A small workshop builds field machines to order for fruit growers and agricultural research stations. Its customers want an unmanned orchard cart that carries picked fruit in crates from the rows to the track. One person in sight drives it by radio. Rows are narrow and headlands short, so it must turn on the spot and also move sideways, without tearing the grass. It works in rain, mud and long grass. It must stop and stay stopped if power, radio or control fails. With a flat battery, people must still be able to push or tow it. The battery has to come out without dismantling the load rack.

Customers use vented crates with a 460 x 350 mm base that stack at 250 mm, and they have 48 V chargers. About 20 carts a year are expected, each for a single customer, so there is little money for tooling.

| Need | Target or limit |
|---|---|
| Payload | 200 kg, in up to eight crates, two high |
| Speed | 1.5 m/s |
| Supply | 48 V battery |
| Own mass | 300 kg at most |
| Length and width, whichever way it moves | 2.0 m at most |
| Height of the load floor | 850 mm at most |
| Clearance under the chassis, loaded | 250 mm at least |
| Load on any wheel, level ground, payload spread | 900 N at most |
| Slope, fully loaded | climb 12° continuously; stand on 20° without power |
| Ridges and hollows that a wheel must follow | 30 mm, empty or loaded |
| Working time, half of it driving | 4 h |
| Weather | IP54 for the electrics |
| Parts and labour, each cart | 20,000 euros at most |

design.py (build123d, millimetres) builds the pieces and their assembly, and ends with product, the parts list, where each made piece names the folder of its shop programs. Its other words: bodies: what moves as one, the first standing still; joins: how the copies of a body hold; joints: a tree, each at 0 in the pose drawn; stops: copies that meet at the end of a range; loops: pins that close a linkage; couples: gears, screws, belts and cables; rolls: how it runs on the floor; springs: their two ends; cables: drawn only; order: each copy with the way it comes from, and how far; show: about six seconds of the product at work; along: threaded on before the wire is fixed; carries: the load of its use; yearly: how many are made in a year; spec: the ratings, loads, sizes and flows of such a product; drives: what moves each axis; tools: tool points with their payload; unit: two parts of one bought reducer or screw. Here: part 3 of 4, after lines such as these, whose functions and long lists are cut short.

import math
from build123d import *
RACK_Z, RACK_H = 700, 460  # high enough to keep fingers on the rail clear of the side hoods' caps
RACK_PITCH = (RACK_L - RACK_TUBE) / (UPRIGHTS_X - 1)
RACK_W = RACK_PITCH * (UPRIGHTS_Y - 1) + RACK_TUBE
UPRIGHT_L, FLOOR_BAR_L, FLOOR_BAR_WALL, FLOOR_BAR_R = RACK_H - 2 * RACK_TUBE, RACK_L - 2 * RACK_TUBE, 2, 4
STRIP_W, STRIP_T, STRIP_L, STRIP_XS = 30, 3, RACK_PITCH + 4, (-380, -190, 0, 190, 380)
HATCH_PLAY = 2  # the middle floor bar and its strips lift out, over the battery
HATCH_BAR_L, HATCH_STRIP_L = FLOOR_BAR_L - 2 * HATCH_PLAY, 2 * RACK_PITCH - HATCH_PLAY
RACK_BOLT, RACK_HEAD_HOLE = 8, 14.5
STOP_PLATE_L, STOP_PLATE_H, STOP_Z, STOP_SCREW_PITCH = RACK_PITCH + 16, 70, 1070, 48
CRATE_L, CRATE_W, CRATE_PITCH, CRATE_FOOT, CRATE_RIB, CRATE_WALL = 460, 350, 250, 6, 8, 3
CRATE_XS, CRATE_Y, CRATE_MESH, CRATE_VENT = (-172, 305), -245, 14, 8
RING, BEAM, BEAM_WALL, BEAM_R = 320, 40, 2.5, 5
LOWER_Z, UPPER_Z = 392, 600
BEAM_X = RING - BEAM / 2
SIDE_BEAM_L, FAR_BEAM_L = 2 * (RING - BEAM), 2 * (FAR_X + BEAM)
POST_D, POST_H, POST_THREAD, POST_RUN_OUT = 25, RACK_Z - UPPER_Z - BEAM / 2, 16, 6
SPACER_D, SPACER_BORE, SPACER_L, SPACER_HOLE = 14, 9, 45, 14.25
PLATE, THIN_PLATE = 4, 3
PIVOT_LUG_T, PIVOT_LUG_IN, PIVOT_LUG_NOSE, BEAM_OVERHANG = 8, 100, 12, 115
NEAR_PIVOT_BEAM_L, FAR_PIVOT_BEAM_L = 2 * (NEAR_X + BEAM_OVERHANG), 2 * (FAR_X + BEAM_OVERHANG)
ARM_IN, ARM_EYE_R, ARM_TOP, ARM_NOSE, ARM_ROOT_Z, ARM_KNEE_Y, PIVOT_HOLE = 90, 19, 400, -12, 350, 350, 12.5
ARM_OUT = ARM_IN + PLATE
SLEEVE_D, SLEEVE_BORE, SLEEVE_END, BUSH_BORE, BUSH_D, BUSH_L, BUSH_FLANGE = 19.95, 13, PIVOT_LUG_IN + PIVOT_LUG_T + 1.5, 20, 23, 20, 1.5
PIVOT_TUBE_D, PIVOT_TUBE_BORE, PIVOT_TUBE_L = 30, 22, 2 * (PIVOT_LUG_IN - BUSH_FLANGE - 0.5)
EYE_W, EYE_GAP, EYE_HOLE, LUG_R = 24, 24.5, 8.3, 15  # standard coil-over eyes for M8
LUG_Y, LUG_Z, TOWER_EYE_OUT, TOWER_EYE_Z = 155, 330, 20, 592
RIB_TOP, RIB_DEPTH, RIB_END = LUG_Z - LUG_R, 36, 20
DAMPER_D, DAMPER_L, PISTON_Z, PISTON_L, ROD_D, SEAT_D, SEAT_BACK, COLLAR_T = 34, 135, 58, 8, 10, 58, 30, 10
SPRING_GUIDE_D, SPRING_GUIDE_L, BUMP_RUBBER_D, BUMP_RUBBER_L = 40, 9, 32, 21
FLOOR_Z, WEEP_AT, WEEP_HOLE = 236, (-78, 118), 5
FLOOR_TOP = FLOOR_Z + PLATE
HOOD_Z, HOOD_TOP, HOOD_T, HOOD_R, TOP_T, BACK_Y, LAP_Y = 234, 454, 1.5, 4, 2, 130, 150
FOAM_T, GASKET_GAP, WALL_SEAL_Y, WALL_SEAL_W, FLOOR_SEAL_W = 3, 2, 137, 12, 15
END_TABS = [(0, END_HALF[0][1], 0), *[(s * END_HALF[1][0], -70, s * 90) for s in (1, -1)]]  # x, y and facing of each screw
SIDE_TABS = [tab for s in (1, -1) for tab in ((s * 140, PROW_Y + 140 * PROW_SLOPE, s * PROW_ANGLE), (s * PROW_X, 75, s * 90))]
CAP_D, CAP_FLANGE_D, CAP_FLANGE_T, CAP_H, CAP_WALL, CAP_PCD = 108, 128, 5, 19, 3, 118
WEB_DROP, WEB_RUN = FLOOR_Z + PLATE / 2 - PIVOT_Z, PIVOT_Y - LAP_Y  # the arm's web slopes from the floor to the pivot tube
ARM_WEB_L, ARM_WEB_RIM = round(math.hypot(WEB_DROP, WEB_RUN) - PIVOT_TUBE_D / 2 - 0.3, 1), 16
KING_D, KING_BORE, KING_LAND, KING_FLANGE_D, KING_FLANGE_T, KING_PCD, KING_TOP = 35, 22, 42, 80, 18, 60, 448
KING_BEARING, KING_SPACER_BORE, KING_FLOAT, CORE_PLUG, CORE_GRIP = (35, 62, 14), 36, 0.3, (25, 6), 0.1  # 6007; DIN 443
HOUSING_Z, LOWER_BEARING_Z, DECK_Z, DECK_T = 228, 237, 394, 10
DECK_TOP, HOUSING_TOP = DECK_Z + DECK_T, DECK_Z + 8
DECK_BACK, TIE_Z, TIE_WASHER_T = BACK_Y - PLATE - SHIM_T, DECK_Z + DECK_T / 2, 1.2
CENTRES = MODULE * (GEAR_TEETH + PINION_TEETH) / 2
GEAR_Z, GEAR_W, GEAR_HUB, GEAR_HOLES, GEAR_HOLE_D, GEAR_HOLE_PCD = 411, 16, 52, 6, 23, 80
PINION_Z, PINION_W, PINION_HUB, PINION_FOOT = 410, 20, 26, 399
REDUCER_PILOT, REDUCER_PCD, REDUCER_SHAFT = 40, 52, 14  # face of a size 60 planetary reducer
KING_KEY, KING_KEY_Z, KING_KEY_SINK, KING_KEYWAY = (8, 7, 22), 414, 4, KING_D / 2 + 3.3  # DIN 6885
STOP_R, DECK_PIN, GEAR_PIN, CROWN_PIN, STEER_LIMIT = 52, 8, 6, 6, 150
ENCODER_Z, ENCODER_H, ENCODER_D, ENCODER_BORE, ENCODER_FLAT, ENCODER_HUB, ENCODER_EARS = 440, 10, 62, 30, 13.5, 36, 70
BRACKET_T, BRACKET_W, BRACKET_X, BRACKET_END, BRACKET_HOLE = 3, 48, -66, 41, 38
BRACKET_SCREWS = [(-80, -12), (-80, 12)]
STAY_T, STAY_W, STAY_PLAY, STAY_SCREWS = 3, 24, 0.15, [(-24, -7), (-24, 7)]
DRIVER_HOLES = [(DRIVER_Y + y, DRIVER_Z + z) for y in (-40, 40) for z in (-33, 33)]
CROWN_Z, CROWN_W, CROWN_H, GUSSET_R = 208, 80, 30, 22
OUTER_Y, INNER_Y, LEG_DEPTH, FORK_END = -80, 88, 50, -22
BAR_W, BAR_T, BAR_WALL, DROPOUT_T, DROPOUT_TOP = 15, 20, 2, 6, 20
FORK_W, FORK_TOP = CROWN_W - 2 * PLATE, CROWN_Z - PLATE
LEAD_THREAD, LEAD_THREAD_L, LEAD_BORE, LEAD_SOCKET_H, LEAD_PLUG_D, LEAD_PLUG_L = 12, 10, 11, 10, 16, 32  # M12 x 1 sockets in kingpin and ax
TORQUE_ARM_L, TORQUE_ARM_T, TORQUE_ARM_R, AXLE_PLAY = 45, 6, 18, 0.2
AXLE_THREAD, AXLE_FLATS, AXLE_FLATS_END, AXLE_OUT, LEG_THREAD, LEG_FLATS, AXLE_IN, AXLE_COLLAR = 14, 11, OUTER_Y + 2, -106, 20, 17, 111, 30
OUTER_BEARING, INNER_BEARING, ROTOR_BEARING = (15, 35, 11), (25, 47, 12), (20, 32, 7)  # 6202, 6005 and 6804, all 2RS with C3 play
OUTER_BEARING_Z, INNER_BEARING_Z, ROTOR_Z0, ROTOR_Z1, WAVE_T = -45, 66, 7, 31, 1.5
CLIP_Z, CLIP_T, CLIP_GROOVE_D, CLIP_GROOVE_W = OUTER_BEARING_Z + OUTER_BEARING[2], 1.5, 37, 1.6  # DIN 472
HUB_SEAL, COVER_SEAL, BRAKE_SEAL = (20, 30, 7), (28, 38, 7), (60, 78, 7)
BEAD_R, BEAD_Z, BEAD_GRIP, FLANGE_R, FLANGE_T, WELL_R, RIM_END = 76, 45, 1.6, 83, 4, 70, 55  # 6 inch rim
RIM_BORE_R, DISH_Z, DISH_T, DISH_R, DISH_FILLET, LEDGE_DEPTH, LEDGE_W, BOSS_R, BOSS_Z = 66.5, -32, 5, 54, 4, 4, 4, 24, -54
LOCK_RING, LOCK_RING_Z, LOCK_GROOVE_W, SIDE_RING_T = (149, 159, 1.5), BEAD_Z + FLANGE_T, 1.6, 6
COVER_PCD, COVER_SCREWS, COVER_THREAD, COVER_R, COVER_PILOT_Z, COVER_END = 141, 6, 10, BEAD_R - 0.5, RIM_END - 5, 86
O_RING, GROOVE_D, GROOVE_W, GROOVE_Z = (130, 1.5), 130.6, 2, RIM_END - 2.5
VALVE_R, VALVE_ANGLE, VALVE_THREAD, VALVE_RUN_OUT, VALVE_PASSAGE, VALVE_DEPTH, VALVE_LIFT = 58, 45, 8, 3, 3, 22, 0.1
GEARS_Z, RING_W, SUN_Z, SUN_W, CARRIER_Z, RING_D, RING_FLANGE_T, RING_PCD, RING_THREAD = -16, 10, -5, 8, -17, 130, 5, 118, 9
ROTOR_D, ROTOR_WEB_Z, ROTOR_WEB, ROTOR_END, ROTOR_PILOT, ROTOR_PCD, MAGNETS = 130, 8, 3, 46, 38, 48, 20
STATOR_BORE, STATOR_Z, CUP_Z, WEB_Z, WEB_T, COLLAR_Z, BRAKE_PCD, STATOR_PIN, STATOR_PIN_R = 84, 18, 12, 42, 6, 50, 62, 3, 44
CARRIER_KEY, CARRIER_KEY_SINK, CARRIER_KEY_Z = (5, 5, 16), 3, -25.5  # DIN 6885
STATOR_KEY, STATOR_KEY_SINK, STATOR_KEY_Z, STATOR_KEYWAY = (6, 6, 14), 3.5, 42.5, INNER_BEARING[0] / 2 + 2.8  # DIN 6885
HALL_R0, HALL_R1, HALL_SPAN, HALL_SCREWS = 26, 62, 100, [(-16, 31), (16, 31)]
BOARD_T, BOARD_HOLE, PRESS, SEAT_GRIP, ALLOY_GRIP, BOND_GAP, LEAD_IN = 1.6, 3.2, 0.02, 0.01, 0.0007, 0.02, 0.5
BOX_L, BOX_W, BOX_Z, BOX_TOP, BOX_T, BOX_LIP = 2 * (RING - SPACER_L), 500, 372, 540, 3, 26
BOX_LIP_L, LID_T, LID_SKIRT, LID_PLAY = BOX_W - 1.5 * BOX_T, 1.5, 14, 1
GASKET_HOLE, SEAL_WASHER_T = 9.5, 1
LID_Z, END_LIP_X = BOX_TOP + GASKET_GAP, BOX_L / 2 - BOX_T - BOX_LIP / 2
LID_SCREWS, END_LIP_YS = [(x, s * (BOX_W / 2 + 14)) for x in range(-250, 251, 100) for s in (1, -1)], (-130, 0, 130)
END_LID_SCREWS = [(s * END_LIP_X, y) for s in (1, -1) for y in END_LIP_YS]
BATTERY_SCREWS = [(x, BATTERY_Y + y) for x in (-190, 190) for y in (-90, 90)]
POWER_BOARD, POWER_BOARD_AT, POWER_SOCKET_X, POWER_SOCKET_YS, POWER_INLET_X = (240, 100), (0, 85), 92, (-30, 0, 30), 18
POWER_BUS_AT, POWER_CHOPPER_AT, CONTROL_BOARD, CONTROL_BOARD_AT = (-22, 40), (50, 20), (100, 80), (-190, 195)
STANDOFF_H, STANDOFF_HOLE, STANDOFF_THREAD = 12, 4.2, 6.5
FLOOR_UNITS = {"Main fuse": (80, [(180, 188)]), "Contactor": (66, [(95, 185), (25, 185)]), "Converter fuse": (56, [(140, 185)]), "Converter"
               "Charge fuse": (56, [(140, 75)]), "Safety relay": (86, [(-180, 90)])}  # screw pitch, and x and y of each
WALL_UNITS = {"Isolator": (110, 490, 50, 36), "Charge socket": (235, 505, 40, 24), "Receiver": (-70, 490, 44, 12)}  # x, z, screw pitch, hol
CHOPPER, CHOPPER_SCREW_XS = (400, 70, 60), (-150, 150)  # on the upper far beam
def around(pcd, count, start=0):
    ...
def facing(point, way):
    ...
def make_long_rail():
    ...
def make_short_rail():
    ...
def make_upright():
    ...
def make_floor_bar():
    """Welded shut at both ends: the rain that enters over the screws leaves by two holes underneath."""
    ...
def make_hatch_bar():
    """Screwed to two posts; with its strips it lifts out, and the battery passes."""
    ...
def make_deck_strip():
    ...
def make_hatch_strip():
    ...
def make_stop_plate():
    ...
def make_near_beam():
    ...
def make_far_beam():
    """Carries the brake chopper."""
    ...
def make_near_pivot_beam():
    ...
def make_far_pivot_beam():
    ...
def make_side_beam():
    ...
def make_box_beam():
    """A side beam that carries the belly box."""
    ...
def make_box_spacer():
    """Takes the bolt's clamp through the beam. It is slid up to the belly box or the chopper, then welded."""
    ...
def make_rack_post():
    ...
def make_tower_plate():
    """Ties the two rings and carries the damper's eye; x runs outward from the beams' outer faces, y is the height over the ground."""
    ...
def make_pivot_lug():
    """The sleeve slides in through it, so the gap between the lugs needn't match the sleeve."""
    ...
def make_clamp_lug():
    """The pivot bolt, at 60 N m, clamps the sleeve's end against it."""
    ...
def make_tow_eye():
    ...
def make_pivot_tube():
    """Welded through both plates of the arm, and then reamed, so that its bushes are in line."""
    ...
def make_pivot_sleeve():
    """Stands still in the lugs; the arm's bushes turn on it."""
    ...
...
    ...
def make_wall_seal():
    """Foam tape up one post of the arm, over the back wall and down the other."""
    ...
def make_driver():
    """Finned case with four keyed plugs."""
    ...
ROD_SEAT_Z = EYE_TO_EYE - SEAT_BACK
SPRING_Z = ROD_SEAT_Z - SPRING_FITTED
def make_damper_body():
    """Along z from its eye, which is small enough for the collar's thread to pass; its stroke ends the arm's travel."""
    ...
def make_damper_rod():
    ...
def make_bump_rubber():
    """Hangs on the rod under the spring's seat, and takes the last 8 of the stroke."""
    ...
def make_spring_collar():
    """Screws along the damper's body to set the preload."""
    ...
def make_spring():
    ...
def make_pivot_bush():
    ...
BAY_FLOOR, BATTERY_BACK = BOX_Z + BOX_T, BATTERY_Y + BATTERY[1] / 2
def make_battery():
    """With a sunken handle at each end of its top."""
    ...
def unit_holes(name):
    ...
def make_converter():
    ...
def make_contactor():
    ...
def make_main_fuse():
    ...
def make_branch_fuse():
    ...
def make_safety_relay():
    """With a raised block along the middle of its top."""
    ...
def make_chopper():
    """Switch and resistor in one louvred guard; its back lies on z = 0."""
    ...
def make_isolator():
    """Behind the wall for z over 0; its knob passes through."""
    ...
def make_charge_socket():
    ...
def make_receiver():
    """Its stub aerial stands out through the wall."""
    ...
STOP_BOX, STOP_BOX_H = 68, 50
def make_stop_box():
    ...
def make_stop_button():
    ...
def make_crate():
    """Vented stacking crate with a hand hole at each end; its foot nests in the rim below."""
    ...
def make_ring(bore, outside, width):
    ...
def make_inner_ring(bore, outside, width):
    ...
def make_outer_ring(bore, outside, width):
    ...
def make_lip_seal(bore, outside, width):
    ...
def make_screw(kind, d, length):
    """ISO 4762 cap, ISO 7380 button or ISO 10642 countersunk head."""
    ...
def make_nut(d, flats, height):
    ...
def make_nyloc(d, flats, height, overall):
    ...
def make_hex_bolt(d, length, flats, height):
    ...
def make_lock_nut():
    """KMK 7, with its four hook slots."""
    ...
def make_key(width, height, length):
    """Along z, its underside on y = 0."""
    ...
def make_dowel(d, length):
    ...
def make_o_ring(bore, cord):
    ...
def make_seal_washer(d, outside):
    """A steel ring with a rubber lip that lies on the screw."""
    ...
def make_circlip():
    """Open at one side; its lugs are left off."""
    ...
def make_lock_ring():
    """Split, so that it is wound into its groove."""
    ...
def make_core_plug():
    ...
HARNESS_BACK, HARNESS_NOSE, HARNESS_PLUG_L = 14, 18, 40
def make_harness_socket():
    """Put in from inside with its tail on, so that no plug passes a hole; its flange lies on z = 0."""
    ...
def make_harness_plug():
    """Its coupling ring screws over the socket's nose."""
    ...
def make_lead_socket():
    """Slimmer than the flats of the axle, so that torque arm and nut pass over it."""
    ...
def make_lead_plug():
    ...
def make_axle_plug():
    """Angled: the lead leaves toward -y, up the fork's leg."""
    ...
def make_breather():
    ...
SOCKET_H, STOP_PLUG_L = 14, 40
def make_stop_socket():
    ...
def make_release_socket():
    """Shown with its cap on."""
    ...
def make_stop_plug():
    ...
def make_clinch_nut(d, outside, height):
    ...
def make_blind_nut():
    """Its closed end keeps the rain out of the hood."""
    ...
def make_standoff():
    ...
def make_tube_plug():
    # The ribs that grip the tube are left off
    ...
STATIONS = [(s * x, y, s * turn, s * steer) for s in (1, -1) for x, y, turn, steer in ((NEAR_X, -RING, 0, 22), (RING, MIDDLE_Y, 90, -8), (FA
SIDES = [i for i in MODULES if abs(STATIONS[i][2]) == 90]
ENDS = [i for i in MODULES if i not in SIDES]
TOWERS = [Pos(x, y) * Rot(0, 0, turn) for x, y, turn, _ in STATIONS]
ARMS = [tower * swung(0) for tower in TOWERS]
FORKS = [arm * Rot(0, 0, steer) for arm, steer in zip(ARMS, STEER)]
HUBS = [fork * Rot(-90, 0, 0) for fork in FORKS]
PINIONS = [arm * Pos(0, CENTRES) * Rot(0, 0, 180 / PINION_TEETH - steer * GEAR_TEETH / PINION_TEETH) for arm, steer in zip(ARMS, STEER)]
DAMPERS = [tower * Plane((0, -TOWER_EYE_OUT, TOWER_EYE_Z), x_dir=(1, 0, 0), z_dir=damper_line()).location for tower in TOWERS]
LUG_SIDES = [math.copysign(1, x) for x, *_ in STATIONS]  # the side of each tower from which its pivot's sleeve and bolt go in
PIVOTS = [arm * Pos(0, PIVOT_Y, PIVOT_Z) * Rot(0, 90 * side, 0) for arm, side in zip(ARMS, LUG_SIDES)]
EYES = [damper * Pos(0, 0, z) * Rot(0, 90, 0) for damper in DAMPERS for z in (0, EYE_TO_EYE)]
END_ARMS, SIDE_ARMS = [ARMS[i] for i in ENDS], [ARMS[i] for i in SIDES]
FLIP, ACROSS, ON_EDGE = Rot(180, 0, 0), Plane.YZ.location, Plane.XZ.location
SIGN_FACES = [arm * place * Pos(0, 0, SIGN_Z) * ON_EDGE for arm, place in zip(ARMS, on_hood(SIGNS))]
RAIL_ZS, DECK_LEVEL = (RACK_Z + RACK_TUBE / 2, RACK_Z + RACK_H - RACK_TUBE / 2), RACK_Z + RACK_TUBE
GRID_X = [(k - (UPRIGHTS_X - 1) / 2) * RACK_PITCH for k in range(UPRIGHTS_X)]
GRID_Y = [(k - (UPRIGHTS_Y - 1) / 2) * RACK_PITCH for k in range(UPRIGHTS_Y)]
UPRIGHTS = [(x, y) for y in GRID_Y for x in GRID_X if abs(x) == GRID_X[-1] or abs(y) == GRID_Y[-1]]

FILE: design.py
POSTS = [(s * BEAM_X, y) for y in GRID_Y[1:-1] for s in (1, -1)]
BEAM_ENDS = [Pos(s * length / 2, y, z) * Rot(0, s * 90, 0) for s in (1, -1) for length, y, z in (
    (NEAR_PIVOT_BEAM_L, -BEAM_X, LOWER_Z), (2 * RING, -BEAM_X, UPPER_Z), (FAR_PIVOT_BEAM_L, BEAM_X, LOWER_Z), (FAR_BEAM_L, BEAM_X, UPPER_Z))]
PIVOT_LUGS, CLAMP_LUGS = ([tower * Pos(s * side * (PIVOT_LUG_IN + PIVOT_LUG_T / 2) + PIVOT_LUG_T / 2, 0) * Rot(0, 0, 180) * ACROSS for tower, side in zip(TOWERS, LUG_SIDES)] for s in (1, -1))
ARM_WEB = Pos(0, LAP_Y, FLOOR_Z + PLATE / 2) * Rot(-math.degrees(math.atan2(WEB_DROP, WEB_RUN)), 0, 0) * Pos(0, ARM_WEB_L / 2 + 0.2)
GUSSETS = [Pos(0, y, CROWN_Z - CROWN_H) * Rot(0, 0, turn) * Pos(x, 0) * ACROSS for y, turn in ((OUTER_Y, 0), (INNER_Y, 180)) for x in (FORK_W / 2, -CROWN_W / 2)]
STOP_X, STRIP_Z = GRID_X[-1] - RACK_PITCH / 2, DECK_LEVEL + STRIP_T / 2
STOP_FACES = [Pos(s * STOP_X, RACK_W / 2 + THIN_PLATE, STOP_Z) * Rot(-90, 0, 0) for s in (-1, 1)]  # one at each far corner
CHOPPER_FACE = Pos(0, RING, UPPER_Z) * Rot(-90, 0, 0)
CHOPPER_BOLTS = [CHOPPER_FACE * Pos(x, 0) * FLIP for x in CHOPPER_SCREW_XS]
BOARD_Z = BOX_Z + STANDOFF_H
ON_FLOOR = {name: [Pos(*at, BAY_FLOOR) for at in places] for name, (_, places) in FLOOR_UNITS.items()}
ON_WALL = {name: Pos(x, BOX_W / 2 - BOX_T, z) * Rot(90, 0, 0) for name, (x, z, *_) in WALL_UNITS.items()}
KING_BEARINGS = [Pos(0, 0, LOWER_BEARING_Z), Pos(0, 0, HOUSING_TOP - KING_BEARING[2])]
ROTOR_BEARINGS = [Pos(0, 0, ROTOR_Z0), Pos(0, 0, ROTOR_Z1 - ROTOR_BEARING[2])]
DROPOUT_FACE, LEG_FACE = Pos(0, 0, OUTER_Y - DROPOUT_T) * FLIP, Pos(0, 0, INNER_Y + PLATE) * Rot(0, 0, 180)
WASHER_T, SEALED = 2.5, Pos(0, 0, SEAL_WASHER_T)
INSIDE_BOX, PIVOT_FACES = Pos(0, 0, -BOX_T) * FLIP, [Pos(0, 0, SLEEVE_END), FLIP * Pos(0, 0, PIVOT_LUG_IN + PIVOT_LUG_T)]
AXLE_SOCKET, LEG_NUT_T = Pos(0, 0, AXLE_IN), 10


def at_height(points, z, turn=Location()):
    return [Pos(x, y, z) * turn for x, y in points]


def copies(piece, frames, places=(Location(),)):
    return [frame * place * piece for frame in frames for place in places]


if __name__ == "__main__":
    m4_button, m4_short, m3_cap, m8_nyloc = make_screw("button", 4, 10), make_screw("button", 4, 8), make_screw("cap", 3, 6), make_nyloc(8, 13, 6.8, 9.2)
    assembly = Compound(children=[
        *copies(make_long_rail(), [Pos(0, 0, z) * Rot(0, 0, a) for z in RAIL_ZS for a in (0, 180)], [Pos(0, GRID_Y[-1])]),  # Long rail
        *copies(make_short_rail(), [Pos(0, 0, z) * Rot(0, 0, a) for z in RAIL_ZS for a in (-90, 90)], [Pos(0, GRID_X[-1])]),  # Short rail
        *copies(make_upright(), at_height(UPRIGHTS, DECK_LEVEL)),  # Upright
        *copies(make_floor_bar(), [Pos(0, s * RACK_PITCH, RAIL_ZS[0]) for s in (-1, 1)]),  # Floor bar
        *copies(make_hatch_bar(), [Pos(0, 0, RAIL_ZS[0])]),  # Hatch bar
        *copies(make_deck_strip(), [Pos(x, s * (HATCH_STRIP_L / 2 + HATCH_PLAY + STRIP_L / 2), STRIP_Z) * Rot(0, 0, 90) for s in (-1, 1) for x in STRIP_XS]),  # Deck strip
        *copies(make_hatch_strip(), [Pos(x, 0, STRIP_Z) * Rot(0, 0, 90) for x in STRIP_XS]),  # Hatch strip
        *copies(make_stop_plate(), STOP_FACES, [Pos(0, 0, -THIN_PLATE)]),  # Stop plate
        *copies(make_stop_box(), STOP_FACES),  # Stop box
        *copies(make_stop_button(), STOP_FACES, [Pos(0, 0, STOP_BOX_H)]),  # Stop button
        *copies(m4_button, STOP_FACES, at_height(around(STOP_SCREW_PITCH, 2), -THIN_PLATE, FLIP)),  # Stop box screw
        *copies(make_screw("cap", RACK_BOLT, 16), at_height(POSTS, RACK_Z + FLOOR_BAR_WALL)),  # Rack screw
        *copies(make_crate(), [Pos(x, CRATE_Y, DECK_LEVEL + STRIP_T + k * CRATE_PITCH) for k in (0, 1) for x in CRATE_XS]),  # Crate
        *copies(make_near_beam(), [Pos(0, -BEAM_X, UPPER_Z)]),  # Near beam
        *copies(make_far_beam(), [Pos(0, BEAM_X, UPPER_Z)]),  # Far beam
        *copies(make_near_pivot_beam(), [Pos(0, -BEAM_X, LOWER_Z)]),  # Near pivot beam
        *copies(make_far_pivot_beam(), [Pos(0, BEAM_X, LOWER_Z)]),  # Far pivot beam
        *copies(make_tow_eye(), [Pos(0, RING, LOWER_Z - PIVOT_LUG_T / 2)]),  # Tow eye
        *copies(make_side_beam(), [Pos(s * BEAM_X, 0, UPPER_Z) * Rot(0, 0, 90) for s in (1, -1)]),  # Side beam
        *copies(make_box_beam(), [Pos(s * BEAM_X, 0, LOWER_Z) * Rot(0, 0, 90) for s in (1, -1)]),  # Box beam

        *copies(make_box_spacer(), BOX_BOLTS + CHOPPER_BOLTS),  # Box spacer
        *copies(make_tube_plug(), BEAM_ENDS),  # Tube plug
        *copies(make_rack_post(), at_height(POSTS, RACK_Z - POST_H)),  # Rack post
        *copies(make_tower_plate(), TOWERS, [Pos(x, 0) * Rot(0, 0, 180) * ACROSS for x in (-EYE_GAP / 2, EYE_GAP / 2 + PLATE)]),  # Tower plate
        *copies(make_pivot_lug(), PIVOT_LUGS),  # Pivot lug
        *copies(make_clamp_lug(), CLAMP_LUGS),  # Clamp lug
        *copies(make_pivot_tube(), PIVOTS),  # Pivot tube
        *copies(make_pivot_bush(), PIVOTS, [turn * Pos(0, 0, PIVOT_TUBE_L / 2) for turn in (FLIP, Location())]),  # Pivot bush
        *copies(make_belly_box(), [Location()]),  # Belly box
        *copies(make_box_end(), [Pos(x, 0) * ACROSS for x in (BOX_L / 2 - BOX_T, -BOX_L / 2)]),  # Box end
        *copies(make_box_lip(), [Pos(s * END_LIP_X, 0, BOX_TOP - BOX_T) for s in (1, -1)]),  # Box lip
        *copies(make_hex_bolt(8, 60, 13, 5.3), BOX_BOLTS, [Pos(0, 0, SPACER_L)]),  # Box bolt
        *copies(make_seal_washer(8, 13), BOX_BOLTS, [INSIDE_BOX]),  # Box seal washer
        *copies(m8_nyloc, BOX_BOLTS, [INSIDE_BOX * SEALED]),  # Box nut
        *copies(make_lid_gasket(), [Pos(0, 0, BOX_TOP)]),  # Lid gasket
        *copies(make_box_lid(), [Pos(0, 0, LID_Z)]),  # Box lid
        *copies(make_clinch_nut(5, 8.7, GASKET_GAP), at_height(LID_SCREWS + END_LID_SCREWS, BOX_TOP)),  # Lid nut
        *copies(make_seal_washer(5, 9), at_height(END_LID_SCREWS, LID_Z + LID_T)),  # Lid seal washer
        *copies(make_screw("button", 5, 8), at_height(LID_SCREWS, LID_Z + LID_T) + at_height(END_LID_SCREWS, LID_Z + LID_T, SEALED)),  # Lid screw
        *copies(make_harness_socket(), BOX_SOCKETS, [Pos(0, 0, -BOX_T)]),  # Box socket
        *copies(make_nut(20, 24, 4), BOX_SOCKETS),  # Box socket nut
        *copies(make_harness_plug(), BOX_SOCKETS, [Pos(0, 0, HARNESS_NOSE - BOX_T)]),  # Box plug
        *copies(make_breather(), [BREATHER]),  # Breather
        *copies(make_nut(12, 17, 4), [BREATHER], [INSIDE_BOX]),  # Breather nut
        *copies(make_release_socket(), [RELEASE_SOCKET]),  # Release socket
        *copies(make_stop_socket(), [STOP_SOCKET]),  # Stop socket
        *copies(make_stop_plug(), [STOP_SOCKET * Pos(0, 0, SOCKET_H)]),  # Stop plug
        *copies(make_nut(16, 22, 5), SMALL_SOCKETS, [INSIDE_BOX]),  # Box gland nut
        *copies(make_seal_washer(6, 11), [EARTH_STUD]),  # Earth seal washer
        *copies(make_screw("button", 6, 16), [EARTH_STUD], [SEALED]),  # Earth screw
        *copies(make_nyloc(6, 10, 5.2, 7), [EARTH_STUD], [INSIDE_BOX]),  # Earth nut
        *copies(make_battery(), [Location()]),  # Battery
        *copies(make_seal_washer(8, 13), BATTERY_BOLTS),  # Battery seal washer
        *copies(make_screw("button", 8, 16), BATTERY_BOLTS, [SEALED]),  # Battery screw
        *copies(make_main_fuse(), ON_FLOOR["Main fuse"]),  # Main fuse
        *copies(make_branch_fuse(), ON_FLOOR["Converter fuse"]),  # Converter fuse
        *copies(make_branch_fuse(), ON_FLOOR["Charge fuse"]),  # Charge fuse
        *copies(make_contactor(), ON_FLOOR["Contactor"]),  # Contactor
        *copies(make_safety_relay(), ON_FLOOR["Safety relay"]),  # Safety relay
        *copies(make_converter(), ON_FLOOR["Converter"]),  # Converter
        *copies(make_chopper(), [CHOPPER_FACE]),  # Chopper
        *copies(make_screw("button", 8, 55), CHOPPER_BOLTS, [Pos(0, 0, SPACER_L)]),  # Chopper screw
        *copies(make_isolator(), [ON_WALL["Isolator"]]),  # Isolator
        *copies(make_charge_socket(), [ON_WALL["Charge socket"]]),  # Charge socket
        *copies(make_receiver(), [ON_WALL["Receiver"]]),  # Receiver
        *copies(make_seal_washer(4, 7), FLOOR_SCREWS),  # Floor seal washer
        *copies(m4_button, FLOOR_SCREWS, [SEALED]),  # Floor screw
        *copies(make_seal_washer(4, 7), WALL_SCREWS),  # Wall seal washer
        *copies(m4_button, WALL_SCREWS, [SEALED]),  # Wall screw
        *copies(make_standoff(), at_height(STANDOFFS, BOX_Z)),  # Standoff
        *copies(make_power_board(), [Pos(*POWER_BOARD_AT, BOARD_Z)]),  # Power board
        *copies(make_control_board(), [Pos(*CONTROL_BOARD_AT, BOARD_Z)]),  # Control board
        *copies(m3_cap, at_height(STANDOFFS, BOARD_Z + BOARD_T)),  # Board screw
        *copies(make_damper_body(), DAMPERS),  # Damper body
        *copies(make_damper_rod(), DAMPERS),  # Damper rod
        *copies(make_bump_rubber(), DAMPERS, [Pos(0, 0, ROD_SEAT_Z - SPRING_GUIDE_L)]),  # Bump rubber
        *copies(make_spring_collar(), DAMPERS, [Pos(0, 0, SPRING_Z)]),  # Spring collar
        *copies(make_spring(), DAMPERS, [Pos(0, 0, SPRING_Z)]),  # Spring
        *copies(make_screw("cap", 8, 45), EYES, [Pos(0, 0, EYE_GAP / 2 + PLATE)]),  # Damper bolt
        *copies(m8_nyloc, EYES, [FLIP * Pos(0, 0, EYE_GAP / 2 + PLATE)]),  # Damper nut
        *copies(make_pivot_sleeve(), PIVOTS),  # Pivot sleeve
        *copies(make_ring(13, 24, WASHER_T), PIVOTS, PIVOT_FACES),  # Pivot washer
        *copies(make_hex_bolt(12, 240, 18, 7.5), PIVOTS, [PIVOT_FACES[0] * Pos(0, 0, WASHER_T)]),  # Pivot bolt
        *copies(make_nyloc(12, 18, 10.8, 14.4), PIVOTS, [PIVOT_FACES[1] * Pos(0, 0, WASHER_T)]),  # Pivot nut
        *copies(make_arm_plate(), ARMS, [Pos(x, 0) * ACROSS for x in (-ARM_OUT, ARM_IN)]),  # Arm plate
        *copies(make_arm_web(), ARMS, [ARM_WEB]),  # Arm web
        *copies(make_back_wall(), ARMS),  # Back wall
        *copies(make_wall_seal(), ARMS),  # Wall seal
        *copies(make_wall_rib(), ARMS, [Pos(0, BACK_Y, RIB_TOP - PLATE)]),  # Wall rib
        *copies(make_damper_lug(), ARMS, [Pos(x, LUG_Y, LUG_Z) * ACROSS for x in (-EYE_GAP / 2 - PLATE, EYE_GAP / 2)]),  # Damper lug
        *copies(make_end_floor(), END_ARMS),  # End floor
        *copies(make_side_floor(), SIDE_ARMS),  # Side floor
        *copies(make_end_floor_seal(), END_ARMS, [Pos(0, 0, FLOOR_TOP)]),  # End floor seal
        *copies(make_side_floor_seal(), SIDE_ARMS, [Pos(0, 0, FLOOR_TOP)]),  # Side floor seal
        *copies(make_end_shroud(), END_ARMS),  # End shroud
        *copies(make_side_shroud(), SIDE_ARMS),  # Side shroud
        *copies(make_end_top(), END_ARMS, [Pos(0, 0, HOOD_TOP)]),  # End top
        *copies(make_side_top(), SIDE_ARMS, [Pos(0, 0, HOOD_TOP)]),  # Side top
        *copies(m4_short, END_ARMS, hood_screws(END_TABS)),  # End hood screw
        *copies(m4_short, SIDE_ARMS, hood_screws(SIDE_TABS)),  # Side hood screw
        *copies(make_end_sign(), [SIGN_FACES[i] for i in ENDS]),  # End sign
        *copies(make_side_sign(), [SIGN_FACES[i] for i in SIDES]),  # Side sign
        *copies(make_cap(), ARMS, [Pos(0, 0, HOOD_TOP + TOP_T)]),  # Cap
        *copies(make_cap_gasket(), ARMS, [Pos(0, 0, HOOD_TOP + TOP_T)]),  # Cap gasket
        *copies(make_blind_nut(), ARMS, at_height(around(CAP_PCD, 4), HOOD_TOP, FLIP)),  # Cap nut
        *copies(make_screw("button", 4, 12), ARMS, at_height(around(CAP_PCD, 4), HOOD_TOP + TOP_T + CAP_FLANGE_T)),  # Cap screw
        *copies(make_harness_socket(), ARMS, [ARM_SOCKET * Pos(0, 0, -PLATE)]),  # Arm socket
        *copies(make_nut(20, 24, 4), ARMS, [ARM_SOCKET]),  # Arm socket nut
        *copies(make_harness_plug(), ARMS, [ARM_SOCKET * Pos(0, 0, HARNESS_NOSE - PLATE)]),  # Arm plug
        *copies(make_driver(), ARMS),  # Driver
        *copies(m4_button, ARMS, [facing((ARM_OUT, *at), (1, 0, 0)) for at in DRIVER_HOLES]),  # Driver screw
        *copies(make_kingpin_housing(), ARMS),  # Kingpin housing
        *copies(make_screw("cap", 6, 16), ARMS, at_height(HOUSING_HOLES, FLOOR_Z, FLIP)),  # Housing screw
        *copies(make_outer_ring(*KING_BEARING), ARMS, KING_BEARINGS),  # Kingpin bearing outer
        *copies(make_inner_ring(*KING_BEARING), FORKS, KING_BEARINGS),  # Kingpin bearing inner
        *copies(make_kingpin_spacer(), FORKS, [Pos(0, 0, LOWER_BEARING_Z + KING_BEARING[2])]),  # Kingpin spacer
        *copies(make_lip_seal(KING_LAND, KING_BEARING[1], 7), ARMS, [Pos(0, 0, HOUSING_Z + 1)]),  # Kingpin seal
        *copies(make_drive_deck(), ARMS, [Pos(0, 0, DECK_Z)]),  # Drive deck
        *copies(make_screw("cap", 5, 20), ARMS, at_height(DECK_SCREWS, DECK_TOP)),  # Deck screw
        *copies(make_tie_shim(), ARMS, [Pos(0, BACK_Y - PLATE, TIE_Z) * ON_EDGE]),  # Tie shim
        *copies(make_ring(5.3, 15, TIE_WASHER_T), ARMS, TIES),  # Tie washer
        *copies(make_screw("cap", 5, 20), ARMS, [tie * Pos(0, 0, TIE_WASHER_T) for tie in TIES]),  # Tie screw
        *copies(make_dowel(DECK_PIN, 16), ARMS, [Pos(0, STOP_R, DECK_Z)]),  # Deck pin
        *copies(make_steering_servo(), ARMS, [Pos(0, CENTRES, DECK_Z)]),  # Steering servo
        *copies(make_servo_shaft(), PINIONS, [Pos(0, 0, DECK_Z)]),  # Servo shaft
        *copies(make_pinion(), PINIONS),  # Pinion
        *copies(make_ring(5.3, 20, 1.5), PINIONS, [Pos(0, 0, PINION_Z + PINION_W)]),  # Pinion washer
        *copies(make_screw("button", 5, 12), PINIONS, [Pos(0, 0, PINION_Z + PINION_W + 1.5)]),  # Pinion screw
        *copies(make_encoder_bracket(), ARMS),  # Encoder bracket
        *copies(m4_button, ARMS, at_height(BRACKET_SCREWS, DECK_TOP + BRACKET_T)),  # Bracket screw
        *copies(make_encoder(), ARMS, [Pos(0, 0, ENCODER_Z)]),  # Encoder
        *copies(make_encoder_hub(), FORKS, [Pos(0, 0, ENCODER_Z - BRACKET_T)]),  # Encoder hub
        *copies(m3_cap, ARMS, at_height(around(ENCODER_EARS, 2), ENCODER_Z + 3)),  # Encoder screw
        *copies(make_ring_stay(), ARMS, [Pos(0, 0, ENCODER_Z + ENCODER_H)]),  # Ring stay
        *copies(make_screw("cap", 3, 8), ARMS, at_height(STAY_SCREWS, ENCODER_Z + ENCODER_H + STAY_T)),  # Stay screw
        *copies(make_slip_ring_head(), ARMS, [Pos(0, 0, KING_TOP)]),  # Slip ring head
        *copies(make_slip_ring(), FORKS, [Pos(0, 0, KING_TOP)]),  # Slip ring
        *copies(make_kingpin(), FORKS),  # Kingpin
        *copies(make_core_plug(), FORKS, [Pos(0, 0, FORK_TOP + CORE_PLUG[1])]),  # Core plug
        *copies(make_dowel(CROWN_PIN, 16), FORKS, [Pos(*CROWN_PIN_AT, FORK_TOP)]),  # Crown pin
        *copies(make_lead_socket(), FORKS, [KING_SOCKET]),  # Kingpin socket
        *copies(make_lead_plug(), FORKS, [KING_SOCKET * Pos(0, 0, LEAD_SOCKET_H)]),  # Kingpin plug
        *copies(make_key(*KING_KEY), FORKS, [Pos(0, KING_D / 2 - KING_KEY_SINK, KING_KEY_Z)]),  # Kingpin key
        *copies(make_steering_gear(), FORKS),  # Steering gear
        *copies(make_dowel(GEAR_PIN, 20), FORKS, [Pos(0, -STOP_R, DECK_TOP + 1)]),  # Gear pin
        *copies(make_lock_nut(), FORKS, [Pos(0, 0, GEAR_Z + GEAR_W)]),  # Kingpin nut
        *copies(make_fork_crown(), FORKS, [Pos(0, 0, CROWN_Z) * Rot(0, 0, 90) * FLIP]),  # Fork crown
        *copies(make_screw("cap", 10, 20), FORKS, at_height(around(KING_PCD, 4, 45), FORK_TOP, FLIP)),  # Crown screw
        *copies(make_fork_bar(), FORKS, [Pos(s * (FORK_W - BAR_W) / 2, OUTER_Y - BAR_T / 2, FORK_END) for s in (-1, 1)]),  # Fork bar
        *copies(make_dropout(), FORKS, [Pos(0, OUTER_Y) * ON_EDGE]),  # Dropout
        *copies(make_fork_leg(), FORKS),  # Fork leg
        *copies(make_fork_gusset(), FORKS, GUSSETS),  # Fork gusset
        *copies(make_axle(), HUBS),  # Axle
        *copies(make_lead_socket(), HUBS, [AXLE_SOCKET]),  # Axle socket
        *copies(make_axle_plug(), HUBS, [AXLE_SOCKET * Pos(0, 0, LEAD_SOCKET_H)]),  # Axle plug
        *copies(make_ring(15, 28, WASHER_T), HUBS, [DROPOUT_FACE]),  # Axle washer
        *copies(make_torque_arm(), HUBS, [LEG_FACE]),  # Torque arm
        *copies(make_clinch_nut(6, 11, 4), HUBS, [LEG_FACE * Pos(0, TORQUE_ARM_L, -PLATE) * FLIP]),  # Torque nut
        *copies(make_screw("cap", 6, 16), HUBS, [LEG_FACE * Pos(0, TORQUE_ARM_L, TORQUE_ARM_T)]),  # Torque screw
        *copies(make_nyloc(AXLE_THREAD, 22, 9.5, 14), HUBS, [DROPOUT_FACE * Pos(0, 0, WASHER_T)]),  # Axle nut
        *copies(make_nut(LEG_THREAD, 30, LEG_NUT_T), HUBS, [LEG_FACE * Pos(0, 0, TORQUE_ARM_T)]),  # Leg nut
        *copies(make_axle_sleeve(), HUBS),  # Axle sleeve
        *copies(make_leg_sleeve(), HUBS),  # Leg sleeve
        *copies(make_key(*CARRIER_KEY), HUBS, [Rot(0, 0, a) * Pos(0, OUTER_BEARING[0] / 2 - CARRIER_KEY_SINK, CARRIER_KEY_Z) for a in (-90, 90)]),  # Carrier key
        *copies(make_key(*STATOR_KEY), HUBS, [Pos(0, INNER_BEARING[0] / 2 - STATOR_KEY_SINK, STATOR_KEY_Z)]),  # Stator key
        *copies(make_stator_carrier(), HUBS),  # Stator carrier
        *copies(make_stator(), HUBS),  # Stator
        *copies(make_dowel(STATOR_PIN, 10), HUBS, [Pos(*STATOR_PIN_AT, WEB_Z + WEB_T - 10)]),  # Stator pin
        *copies(make_hall_board(), HUBS, [Pos(0, 0, WEB_Z + WEB_T)]),  # Hall board
        *copies(m3_cap, HUBS, at_height(HALL_SCREWS, WEB_Z + WEB_T + BOARD_T)),  # Hall screw
        *copies(make_brake(), HUBS),  # Brake
        *copies(make_brake_disc(), HUBS),  # Brake disc
        *copies(make_lip_seal(*BRAKE_SEAL), HUBS, [Pos(0, 0, CUP_Z + BRAKE_SEAL[2]) * FLIP]),  # Brake seal
        *copies(make_screw("cap", 4, 12), HUBS, at_height(around(BRAKE_PCD, 3, 30), WEB_Z + WEB_T)),  # Brake screw
        *copies(make_rotor_hub(), HUBS),  # Rotor hub
        *copies(make_rotor(), HUBS),  # Rotor
        *copies(make_inner_ring(*ROTOR_BEARING), HUBS, ROTOR_BEARINGS),  # Rotor bearing inner
        *copies(make_outer_ring(*ROTOR_BEARING), HUBS, ROTOR_BEARINGS),  # Rotor bearing outer
        *copies(make_rotor_spacer(), HUBS),  # Rotor spacer
        *copies(make_sun_gear(), HUBS),  # Sun gear
        *copies(make_screw("sunk", 4, 12), HUBS, at_height(around(ROTOR_PCD, 3, 90), SUN_FLANGE_Z, FLIP)),  # Sun screw
        *copies(make_planet_carrier(), HUBS),  # Planet carrier
        *copies(make_planet(), HUBS, at_height(PLANETS, 0)),  # Planet
        *copies(make_ring_gear(), HUBS),  # Ring gear
        *copies(make_screw("cap", 4, 12), HUBS, at_height(RING_SCREWS, GEARS_Z + RING_FLANGE_T)),  # Ring screw
        *copies(make_inner_ring(*OUTER_BEARING), HUBS, [Pos(0, 0, OUTER_BEARING_Z)]),  # Rim bearing inner
        *copies(make_outer_ring(*OUTER_BEARING), HUBS, [Pos(0, 0, OUTER_BEARING_Z)]),  # Rim bearing outer
        *copies(make_circlip(), HUBS, [Pos(0, 0, CLIP_Z)]),  # Bearing clip
        *copies(make_ring(INNER_BEARING[0] + 0.4, AXLE_COLLAR + 1, WAVE_T), HUBS, [Pos(0, 0, INNER_BEARING_Z - WAVE_T)]),  # Wave washer
        *copies(make_inner_ring(*INNER_BEARING), HUBS, [Pos(0, 0, INNER_BEARING_Z)]),  # Cover bearing inner
        *copies(make_outer_ring(*INNER_BEARING), HUBS, [Pos(0, 0, INNER_BEARING_Z)]),  # Cover bearing outer
        *copies(make_lip_seal(*HUB_SEAL), HUBS, [Pos(0, 0, BOSS_Z + 0.5)]),  # Hub seal
        *copies(make_lip_seal(*COVER_SEAL), HUBS, [Pos(0, 0, COVER_END - 0.5) * FLIP]),  # Cover seal
        *copies(make_rim(), HUBS),  # Rim
        *copies(make_valve(), HUBS, [VALVE * Pos(0, 0, VALVE_LIFT)]),  # Valve
        *copies(make_hub_cover(), HUBS),  # Hub cover
        *copies(make_o_ring(*O_RING), HUBS, [Pos(0, 0, GROOVE_Z)]),  # Cover O-ring
        *copies(make_screw("cap", 4, 12), HUBS, at_height(COVER_HOLES, RIM_END + FLANGE_T)),  # Cover screw
        *copies(make_tyre(), HUBS),  # Tyre
        *copies(make_side_ring(), HUBS),  # Side ring
        *copies(make_lock_ring(), HUBS, [Pos(0, 0, LOCK_RING_Z)]),  # Lock ring
    ])


# Pieces
BLACK, BRIGHT, ZINC, STEEL, SHEET_ALLOY, BAR_ALLOY = "black paint", "aluminium", "zinc steel", "mild steel S235", "aluminium 5052-H32", "aluminium 6061-T6"

MADE = {
    (STEEL, BLACK): ["Long rail", "Short rail", "Upright", "Floor bar", "Hatch bar", "Deck strip", "Hatch strip", "Stop plate", "Near beam", "Far beam", "Near pivot beam",
                     "Far pivot beam", "Side beam", "Box beam", "Box spacer", "Rack post", "Tow eye", "Tower plate", "Pivot lug", "Clamp lug", "Pivot tube", "Arm plate", "Arm web",
                     "Back wall", "Wall rib", "Damper lug", "End floor", "Side floor", "Fork crown", "Fork bar", "Dropout", "Fork leg", "Fork gusset"],
    (SHEET_ALLOY, BLACK): ["Belly box", "Box end", "Box lip", "Box lid", "End shroud", "Side shroud", "End top", "Side top"],
    (SHEET_ALLOY, "white paint"): ["End sign", "Side sign"],
    (SHEET_ALLOY, BRIGHT): ["Tie shim"],
    (BAR_ALLOY, BRIGHT): ["Kingpin housing", "Kingpin spacer", "Drive deck", "Rim", "Side ring", "Hub cover", "Rotor hub", "Stator carrier"],
    ("steel C45", "blackened steel"): ["Steering gear", "Pinion"],  # teeth induction hardened
    ("alloy steel 42CrMo4", ZINC): ["Kingpin", "Axle"],
    ("wear steel 450 HB", BLACK): ["Torque arm"],
    ("stainless steel 304", "stainless steel"): ["Pivot sleeve", "Axle sleeve", "Leg sleeve", "Encoder bracket", "Ring stay"],
    ("spring steel", "black paint"): ["Spring"],
    ("PA12", "black plastic"): ["Cap"],
    ("foam", "black rubber"): ["Lid gasket", "Cap gasket", "End floor seal", "Side floor seal"],
    ("FR4", "green"): ["Power board", "Control board", "Hall board"],
    (STEEL, "blackened steel"): ["Rotor spacer"],
}
STANDARD = {  # screws and nuts without a locking insert are set with threadlocker, which is not listed as a join
    "ISO4762 M3x6": ["Board screw", "Hall screw", "Encoder screw"], "ISO4762 M3x8": ["Stay screw"], "ISO4762 M4x12": ["Brake screw", "Cover screw", "Ring screw"],
    "ISO4762 M5x20": ["Deck screw", "Tie screw"], "ISO4762 M6x16": ["Housing screw", "Torque screw"], "ISO4762 M8x16": ["Rack screw"], "ISO4762 M8x45": ["Damper bolt"],
    "ISO4762 M10x20": ["Crown screw"], "ISO7380 M4x8": ["End hood screw", "Side hood screw"],
    "ISO7380 M4x10": ["Floor screw", "Wall screw", "Driver screw", "Bracket screw", "Stop box screw"], "ISO7380 M4x12": ["Cap screw"], "ISO7380 M5x8": ["Lid screw"],
    "ISO7380 M5x12": ["Pinion screw"], "ISO7380 M6x16": ["Earth screw"], "ISO7380 M8x55": ["Chopper screw"], "ISO7380 M8x16": ["Battery screw"], "ISO10642 M4x12": ["Sun screw"],
    "ISO4017 M8x60": ["Box bolt"], "ISO4035 M20x1.5": ["Leg nut"], "ISO7040 M6": ["Earth nut"], "ISO7040 M8": ["Box nut", "Damper nut"], "ISO7040 M12": ["Pivot nut"],
    "ISO7089 M12": ["Pivot washer"], "ISO7089 M14": ["Axle washer"], "CLINCH M5": ["Lid nut"], "CLINCH M6": ["Torque nut"], "ORING 130x1.5": ["Cover O-ring"],
    "BEARING 6202": ["Rim bearing inner", "Rim bearing outer"], "BEARING 6005": ["Cover bearing inner", "Cover bearing outer"],
    "BEARING 6804": ["Rotor bearing inner", "Rotor bearing outer"],
}


def thread(d, pitch, start, end, male=False):
    return {"male": male, "d": d, "pitch": pitch, "from": list(start), "to": list(end)}


def inserts(points, z=0, depth=9, d=4, pitch=0.7):
    return [thread(d, pitch, (*at, z), (*at, z + depth)) for at in points]


def unit(name, finish, material, grams, threads=(), **more):
    return {"bought": name, "finish": finish, "material": material, "grams": grams, **({"threads": list(threads)} if threads else {}), **more}


MOTOR = "frameless outer-rotor BLDC motor 48 V 350 W, 4 N m at 860 rpm, 6 N m peak, with thermistor"
GEAR_SET = "planetary gearbox set 9.92:1, module 1, stepped planets, 30/48 and 15/93 teeth, greased"
BRAKE = "spring-applied brake 24 V 10 W, 6 N m"
SERVO = "servo gearmotor 48 V 200 W with encoder and 30:1 planetary gearbox, IP65"
ENCODER = "hollow-shaft absolute encoder 5 V, D-bore 30, IP65"
SLIP_RING = "capsule slip ring 22 x 90, 60 V, 3 x 20 A and 8 x 2 A"
DAMPER = "coil-over damper, 70 stroke, with bump rubber and rebound buffer"
STOP = "emergency stop button 24 V 3 A, latching, two NC contacts, in IP65 box"
HARNESS, LEAD = "60 V, 2 x 25 A and 4 x 4 A, keyed, IP67", "60 V, 3 x 20 A and 8 x 2 A, keyed, IP67"
HARNESS_SOCKET = unit(f"rear-mount panel socket M20 with sealing ring, {HARNESS}", "black plastic", "PA6", 22, [thread(20, 1, (0, 0, 0), (0, 0, HARNESS_NOSE), True)])
HARNESS_PLUG = unit(f"cable plug M20, {HARNESS}", "black plastic", "PA6", 25, [thread(20, 1, (0, 0, -8), (0, 0, 0))])
SOCKET_NUT = unit("panel nut M20 x 1", "steel", "brass", 6, [thread(20, 1, (0, 0, 0), (0, 0, 4))])
LEAD_SOCKET = unit(f"motor socket M12 with sealing ring, {LEAD}", "steel", "brass", 12,
                   [thread(LEAD_THREAD, 1, (0, 0, 0), (0, 0, -8), True), thread(LEAD_THREAD, 1, (0, 0, LEAD_SOCKET_H), (0, 0, 2))])
LEAD_PLUG_THREAD = [thread(LEAD_THREAD, 1, (0, 0, 0), (0, 0, -7), True)]
BOUGHT = {
    "Tyre": unit("turf tyre 13 x 5.00-6, tubeless", "#2e2a27 rubber", "rubber NR", 1700),
    "Valve": unit("screw-in tyre valve M6 with O-ring and cap", "black rubber", "brass", 9, [thread(6, 1, (0, 0, 0), (0, 0, -6), True)]),
    "Stator": unit(MOTOR, "copper", "electrical steel", 900),
    "Rotor": unit(MOTOR, "steel", "steel", 780),
    "Sun gear": unit(GEAR_SET, "steel", "steel", 75),
    "Planet carrier": unit(GEAR_SET, "steel", "steel", 390),
    "Planet": unit(GEAR_SET, "steel", "steel", 85),
    "Ring gear": unit(GEAR_SET, "steel", "steel", 310),
    "Brake": unit(BRAKE, "blackened steel", "steel", 480, inserts(around(BRAKE_PCD, 3, 30), WEB_Z, -9)),
    "Brake disc": unit(BRAKE, "#7a6a55 plastic", "bakelite", 25),
    "Hub seal": unit("lip seal 20 x 30 x 7", "black rubber", "rubber NBR", 4),
    "Cover seal": unit("lip seal 28 x 38 x 7", "black rubber", "rubber NBR", 5),
    "Brake seal": unit("lip seal 60 x 78 x 7", "black rubber", "rubber FKM", 18),
    "Bearing clip": unit("circlip DIN 472 35 x 1.5", "blackened steel", "spring steel", 4, flexible=True),
    "Lock ring": unit("spiral retaining clip 152 x 1.5", "stainless steel", "stainless steel 304", 28, flexible=True),
    "Wave washer": unit("wave washer 25 x 31, 2.5 high when free", "blackened steel", "spring steel", 1),
    "Carrier key": unit("parallel key DIN 6885 A 5 x 5 x 16", "steel", "steel", 3),
    "Stator key": unit("parallel key DIN 6885 A 6 x 6 x 14", "steel", "steel", 4),
    "Axle nut": unit("nylon-insert nut DIN 985 M14 x 1.5", ZINC, "steel", 26, [thread(AXLE_THREAD, 1.5, (0, 0, 0), (0, 0, 14))]),
    "Pivot bolt": unit("hexagon bolt DIN 931 M12 x 240, 8.8", ZINC, "steel", 225, [thread(12, 1.75, (0, 0, -191), (0, 0, -240), True)]),
    "Deck pin": unit("hardened dowel pin ISO 8734 8 x 16", "steel", "steel", 6),
    "Gear pin": unit("hardened dowel pin ISO 8734 6 x 20", "steel", "steel", 4),
    "Crown pin": unit("hardened dowel pin ISO 8734 6 x 16", "steel", "steel", 3),
    "Stator pin": unit("hardened dowel pin ISO 8734 3 x 10", "steel", "steel", 0.5),
    "Core plug": unit("core plug DIN 443 25", ZINC, "steel", 5),
    "Tie washer": unit("washer ISO 7093 5.3 x 15 x 1.2", ZINC, "steel", 1.4),
    "Wall seal": unit("self-adhesive EPDM foam tape 12 x 3", "black rubber", "foam", 3),
    "Cap nut": unit("blind self-clinching nut M4", ZINC, "steel", 3, [thread(4, 0.7, (0, 0, -0.9), (0, 0, 8.5))]),
    "Standoff": unit("blind self-clinching standoff M3 x 12", ZINC, "steel", 1, inserts([(0, 0)], STANDOFF_H, -STANDOFF_THREAD, 3, 0.5)),
    **{f"{place} seal washer": unit(f"self-centring bonded seal M{d}", ZINC, "steel", grams)
       for place, d, grams in (("Floor", 4, 0.15), ("Wall", 4, 0.15), ("Lid", 5, 0.3), ("Earth", 6, 0.4), ("Box", 8, 0.5), ("Battery", 8, 0.5))},
    "Kingpin key": unit("parallel key DIN 6885 A 8 x 7 x 22", "steel", "steel", 9),
    "Kingpin nut": unit("self-locking shaft nut KMK 7, M35 x 1.5", "steel", "steel", 70, [thread(KING_D, 1.5, (0, 0, 0), (0, 0, 9))]),
    "Kingpin seal": unit("lip seal 42 x 62 x 7", "black rubber", "rubber NBR", 16),
    "Kingpin bearing inner": unit("ball bearing 6007-2RS", "steel", "steel", 55),
    "Kingpin bearing outer": unit("ball bearing 6007-2RS", "steel", "steel", 100),
    "Steering servo": unit(SERVO, "dark grey paint", "aluminium", 1900, inserts(around(REDUCER_PCD, 4, 45), 0, -12, 5, 0.8)),
    "Servo shaft": unit(SERVO, "steel", "steel", 100, inserts([(0, 0)], SERVO_SHAFT_END, -13, 5, 0.8)),
    "Pinion washer": unit("shaft end washer 5.3 x 20 x 1.5", ZINC, "steel", 3),
    "Slip ring": unit(SLIP_RING, "black plastic", "aluminium", 70),
    "Slip ring head": unit(SLIP_RING, "black plastic", "PA6", 10),
    "Encoder": unit(ENCODER, "black plastic", "aluminium", 55, inserts(STAY_SCREWS, ENCODER_H, -6, 3, 0.5)),
    "Encoder hub": unit(ENCODER, "steel", "steel", 25),
    "Driver": unit("two-axis servo driver 48 V, 75 V at most, 2 x 20 A peak, CAN, thermistor input, IP65", "#30507a paint", "aluminium", 420,
                   [thread(4, 0.7, (ARM_IN, *at), (ARM_IN - 9, *at)) for at in DRIVER_HOLES]),
    "Damper body": unit(DAMPER, "dark grey paint", "aluminium", 260, [thread(DAMPER_D, 1.5, (0, 0, 24), (0, 0, 70), True)]),
    "Damper rod": unit(DAMPER, "chrome", "steel", 170),
    "Bump rubber": unit(DAMPER, "black rubber", "rubber NR", 13),
    "Spring collar": unit("coil-over preload collar M34 x 1.5", BRIGHT, "aluminium", 40, [thread(DAMPER_D, 1.5, (0, 0, -COLLAR_T), (0, 0, SPRING_GUIDE_L))]),
    "Pivot bush": unit("flanged plain bush 20 x 23 x 20", "bronze", "sintered bronze", 20),
    "Tube plug": unit("ribbed tube plug 40 x 40", "black plastic", "LDPE", 7),
    "Stop socket": unit("M12 panel socket, 4 poles, 60 V 4 A, with sealing ring, IP67", "steel", "brass", 16,
                        [thread(16, 1.5, (0, 0, 0), (0, 0, -8), True), thread(12, 1, (0, 0, SOCKET_H), (0, 0, SOCKET_H - 9))]),
    "Stop plug": unit("M12 cable plug, 4 poles, 60 V 4 A, IP67", "black plastic", "PA6", 14, [thread(12, 1, (0, 0, 0), (0, 0, -8), True)]),
    "Release socket": unit("M12 panel socket, 2 poles, 24 V 12 A, with cap and sealing ring, IP67", "steel", "brass", 20, [thread(16, 1.5, (0, 0, 0), (0, 0, -8), True)]),
    "Box gland nut": unit("gland lock nut M16 x 1.5 x 5", "black plastic", "PA6", 2, [thread(16, 1.5, (0, 0, 0), (0, 0, 5))]),
    "Breather": unit("membrane breather M12 x 1.5 with sealing ring, IP68", "black plastic", "PA6", 3, [thread(12, 1.5, (0, 0, 0), (0, 0, -9), True)]),
    "Breather nut": unit("gland lock nut M12 x 1.5 x 4", "black plastic", "PA6", 1, [thread(12, 1.5, (0, 0, 0), (0, 0, 4))]),
    **{f"{place} {name}": piece for place in ("Box", "Arm") for name, piece in (("socket", HARNESS_SOCKET), ("socket nut", SOCKET_NUT), ("plug", HARNESS_PLUG))},
    "Kingpin socket": LEAD_SOCKET, "Axle socket": LEAD_SOCKET,
    "Kingpin plug": unit(f"motor plug M12, {LEAD}", "black plastic", "PA6", 14, LEAD_PLUG_THREAD),
    "Axle plug": unit(f"angled motor plug M12, {LEAD}", "black plastic", "PA6", 16, LEAD_PLUG_THREAD),
    "Battery": unit("LiFePO4 battery 48 V 40 Ah, 120 A, with BMS protection, thermistor and handles", "#27384f paint", "steel", 19000, inserts(BATTERY_SCREWS, BAY_FLOOR, 16, 8, 1.25)),
    "Main fuse": unit("fuse 100 A 80 V in holder", "black plastic", "PBT-GF30 V0", 110, inserts(unit_holes("Main fuse"))),
    "Converter fuse": unit("fuse 7.5 A 80 V in holder", "black plastic", "PBT-GF30 V0", 35, inserts(unit_holes("Converter fuse"))),
    "Charge fuse": unit("fuse 20 A 80 V in holder, with ideal blocking diode", "black plastic", "PBT-GF30 V0", 50, inserts(unit_holes("Charge fuse"))),
    "Safety relay": unit("safety relay 24 V 6 A, two channels, with cross-short and contactor monitoring", "yellow plastic", "PA6", 200, inserts(unit_holes("Safety relay"))),
    "Chopper": unit("brake chopper with resistor 48 V 800 W, on at 60 V, with thermal cut-out and guard, IP65", BLACK, "aluminium", 1700,
                    inserts([(x, 0) for x in CHOPPER_SCREW_XS], 0, 14, 8, 1.25)),
    "Contactor": unit("contactor 48 V 150 A, coil 24 V 4 W, with precharge and mirror contact", "black plastic", "PA6-GF30 V0", 380, inserts(unit_holes("Contactor"))),
    "Converter": unit("DC-DC converter 48 V to 24 V 5 A, fused", BRIGHT, "aluminium", 290, inserts(unit_holes("Converter"))),
    "Isolator": unit("battery isolator switch 48 V 200 A, with panel gasket", "#c0281e plastic", "PA6-GF30 V0", 210, inserts(around(WALL_UNITS["Isolator"][2], 2))),
    "Charge socket": unit("charge socket 58 V 20 A, keyed, with cap and panel gasket", "black plastic", "PA6-GF30 V0", 45, inserts(around(WALL_UNITS["Charge socket"][2], 2))),
    "Receiver": unit("safety radio receiver 5 V 0.1 A, 2.4 GHz, with two stop contacts, aerial and panel gasket", "black plastic", "ABS", 50, inserts(around(WALL_UNITS["Receiver"][2], 2))),
    "Stop box": unit(STOP, "yellow plastic", "PC", 130, inserts(around(STOP_SCREW_PITCH, 2))),
    "Stop button": unit(STOP, "#c0281e plastic", "PC", 40),
    "Crate": unit("vented fruit crate 460 x 350 x 256", "#2a46e0 plastic", "HDPE", 1500, prop=True),
}
PIECES = {**{name: {"folder": name.lower().replace(" ", "_"), "material": material, "finish": finish} for (material, finish), names in MADE.items() for name in names},
          **{name: {"bought": size, **({"finish": ZINC} if name.endswith(("screw", "bolt")) else {})} for size, names in STANDARD.items() for name in names}, **BOUGHT}

# The copies of one module, by the body that they move with
EACH = {"Tower plate": 2, "Pivot bush": 2, "Pivot washer": 2, "Damper bolt": 2, "Damper nut": 2, "Arm plate": 2, "Damper lug": 2, "End hood screw": len(END_TABS), "Side hood screw": len(SIDE_TABS),
        "Cap screw": 4, "Cap nut": 4, "Driver screw": 4, "Housing screw": len(HOUSING_HOLES), "Kingpin bearing outer": 2, "Kingpin bearing inner": 2, "Deck screw": len(DECK_SCREWS),
        "Tie screw": len(TIES), "Tie washer": len(TIES), "Bracket screw": 2, "Encoder screw": 2, "Stay screw": 2, "Crown screw": 4, "Fork bar": 2, "Fork gusset": len(GUSSETS),
        "Carrier key": 2, "Hall screw": 2, "Brake screw": 3, "Rotor bearing inner": 2, "Rotor bearing outer": 2, "Sun screw": 3, "Planet": len(PLANETS),
        "Ring screw": len(RING_SCREWS), "Cover screw": COVER_SCREWS}
MOVES_WITH = {
    "arm": ["Pivot tube", "Pivot bush", "Arm plate", "Arm web", "Back wall", "Wall rib", "Damper lug", "floor", "floor seal", "Wall seal", "shroud", "top", "hood screw", "sign",
            "Cap", "Cap gasket", "Cap nut", "Cap screw", "Arm socket", "Arm socket nut", "Arm plug", "Driver", "Driver screw", "Kingpin housing", "Housing screw",
            "Kingpin bearing outer", "Kingpin seal", "Drive deck", "Deck screw", "Tie shim", "Tie washer", "Tie screw", "Deck pin", "Steering servo", "Encoder bracket",
            "Bracket screw", "Encoder", "Encoder screw", "Slip ring head", "Ring stay", "Stay screw", "Damper bolt:1", "Damper nut:1"],
    "damper": ["Damper body", "Spring collar", "Spring"],
    "rod": ["Damper rod", "Bump rubber"],
    "pinion": ["Servo shaft", "Pinion", "Pinion washer", "Pinion screw"],
    "fork": ["Kingpin", "Kingpin bearing inner", "Kingpin spacer", "Kingpin key", "Steering gear", "Gear pin", "Kingpin nut", "Encoder hub", "Slip ring", "Core plug", "Crown pin",
             "Kingpin socket", "Kingpin plug", "Fork crown", "Crown screw", "Fork bar", "Dropout", "Fork leg", "Fork gusset", "Axle", "Axle socket", "Axle plug", "Axle washer",
             "Torque arm", "Torque nut", "Torque screw", "Axle nut", "Leg nut", "Axle sleeve", "Leg sleeve", "Carrier key", "Stator key", "Stator carrier", "Stator", "Stator pin", "Hall board",
             "Hall screw", "Brake", "Brake screw", "Brake seal", "Rotor bearing inner", "Rotor spacer", "Planet carrier", "Rim bearing inner", "Cover bearing inner", "Wave washer"],
    "rotor": ["Rotor hub", "Rotor", "Rotor bearing outer", "Sun gear", "Sun screw", "Brake disc"],
    **{f"planet {letter}": [f"Planet:{k}"] for k, letter in enumerate("abc")},
    "wheel": ["Rim", "Ring gear", "Ring screw", "Rim bearing outer", "Bearing clip", "Cover bearing outer", "Hub seal", "Cover seal", "Valve", "Hub cover", "Cover O-ring",
              "Cover screw", "Tyre", "Side ring", "Lock ring"],
}


def of(i, *pieces):
    """Module i's copies. "Piece:k" is one of several; floor, floor seal, shroud, top, sign and hood screw are the end's or the side's."""
    names = []
    for piece, _, which in (p.partition(":") for p in pieces):
        place = i
        if piece.islower():
            piece, place = (f"Side {piece}", SIDES.index(i)) if i in SIDES else (f"End {piece}", ENDS.index(i))
        each = EACH.get(piece, 1)
        names += [f"{piece}-{place * each + k + 1}" for k in ([int(which)] if which else range(each))]
    return names


def numbers(piece, *which):
    return [f"{piece}-{k}" for k in which]


def every(piece, count):
    return numbers(piece, *range(1, count + 1))


def point(frame, at=(0, 0, 0)):
    return list((frame * Pos(*at)).position)


def way(frame, along=(0, 0, 1)):
    return list((frame * Pos(*along)).position - frame.position)


def module_joins(i):
    pairs = {
        "weld": [("Pivot tube", "Arm plate"), ("Arm web", "Arm plate"), ("Arm web", "Pivot tube"), ("Arm web", "floor"), ("floor", "Arm plate"), ("floor", "Back wall"),
                 ("Back wall", "Arm plate"), ("Back wall", "Damper lug"), ("top", "shroud"), ("Wall rib", "Back wall"), ("Wall rib", "Arm plate"), ("Wall rib", "Damper lug"),
                 ("Fork crown", "Fork bar"), ("Fork crown", "Fork leg"), ("Dropout", "Fork bar"), ("Fork crown", "Fork gusset"), ("Fork bar:1", "Fork gusset:0"),
                 ("Fork bar:0", "Fork gusset:1"), ("Fork leg", "Fork gusset:2"), ("Fork leg", "Fork gusset:3")],
        "press": [("Pivot tube", "Pivot bush"), ("Kingpin housing", "Kingpin bearing outer"), ("Kingpin housing", "Kingpin seal"), ("Kingpin", "Core plug"), ("Kingpin", "Crown pin"),
                  ("Drive deck", "Deck pin"), ("Steering gear", "Gear pin"), ("top", "Cap nut"), ("Fork leg", "Torque nut"), ("Axle", "Stator carrier"),
                  ("Stator carrier", "Stator pin"), ("Stator carrier", "Brake seal"), ("Rotor hub", "Rotor bearing outer"), ("Rim", "Rim bearing outer"),
                  ("Rim", "Hub seal"), ("Rim", "Tyre"), ("Hub cover", "Cover bearing outer"), ("Hub cover", "Cover seal")],
        "snap": [("Rim", "Bearing clip"), ("Rim", "Lock ring")],
        # Stator and slip ring are bonded with retaining compound; the sign is held by double-sided tape, which is not drawn
        "glue": [("Stator carrier", "Stator"), ("Kingpin", "Slip ring"), ("shroud", "sign"), ("floor", "floor seal"), ("Back wall", "Wall seal"),
                 ("Arm plate", "Wall seal")],
    }
    _, _, turn, _ = STATIONS[i]
    lower, upper = {0: CROSS_BEAMS[:2], 90: ["Box beam-1", "Side beam-1"], -90: ["Box beam-2", "Side beam-2"]}.get(turn, CROSS_BEAMS[2:])
    return [[a, b, how] for how, listed in pairs.items() for first, second in listed for a in of(i, first) for b in of(i, second)] + \
           [[plate, tube, "weld"] for plate in of(i, "Tower plate") for tube in (lower, upper)] + [[lug, lower, "weld"] for lug in of(i, "Pivot lug", "Clamp lug")]


def rails_at(x, y):
    return numbers("Long rail", *((1, 3) if y > 0 else (2, 4))) if abs(y) == GRID_Y[-1] else numbers("Short rail", *((1, 3) if x > 0 else (2, 4)))


CROSS_BEAMS = ["Near pivot beam-1", "Near beam-1", "Far pivot beam-1", "Far beam-1"]
DECK_STRIPS, HATCH_STRIPS = every("Deck strip", 2 * len(STRIP_XS)), every("Hatch strip", len(STRIP_XS))
LID_NUTS = every("Lid nut", len(LID_SCREWS + END_LID_SCREWS))
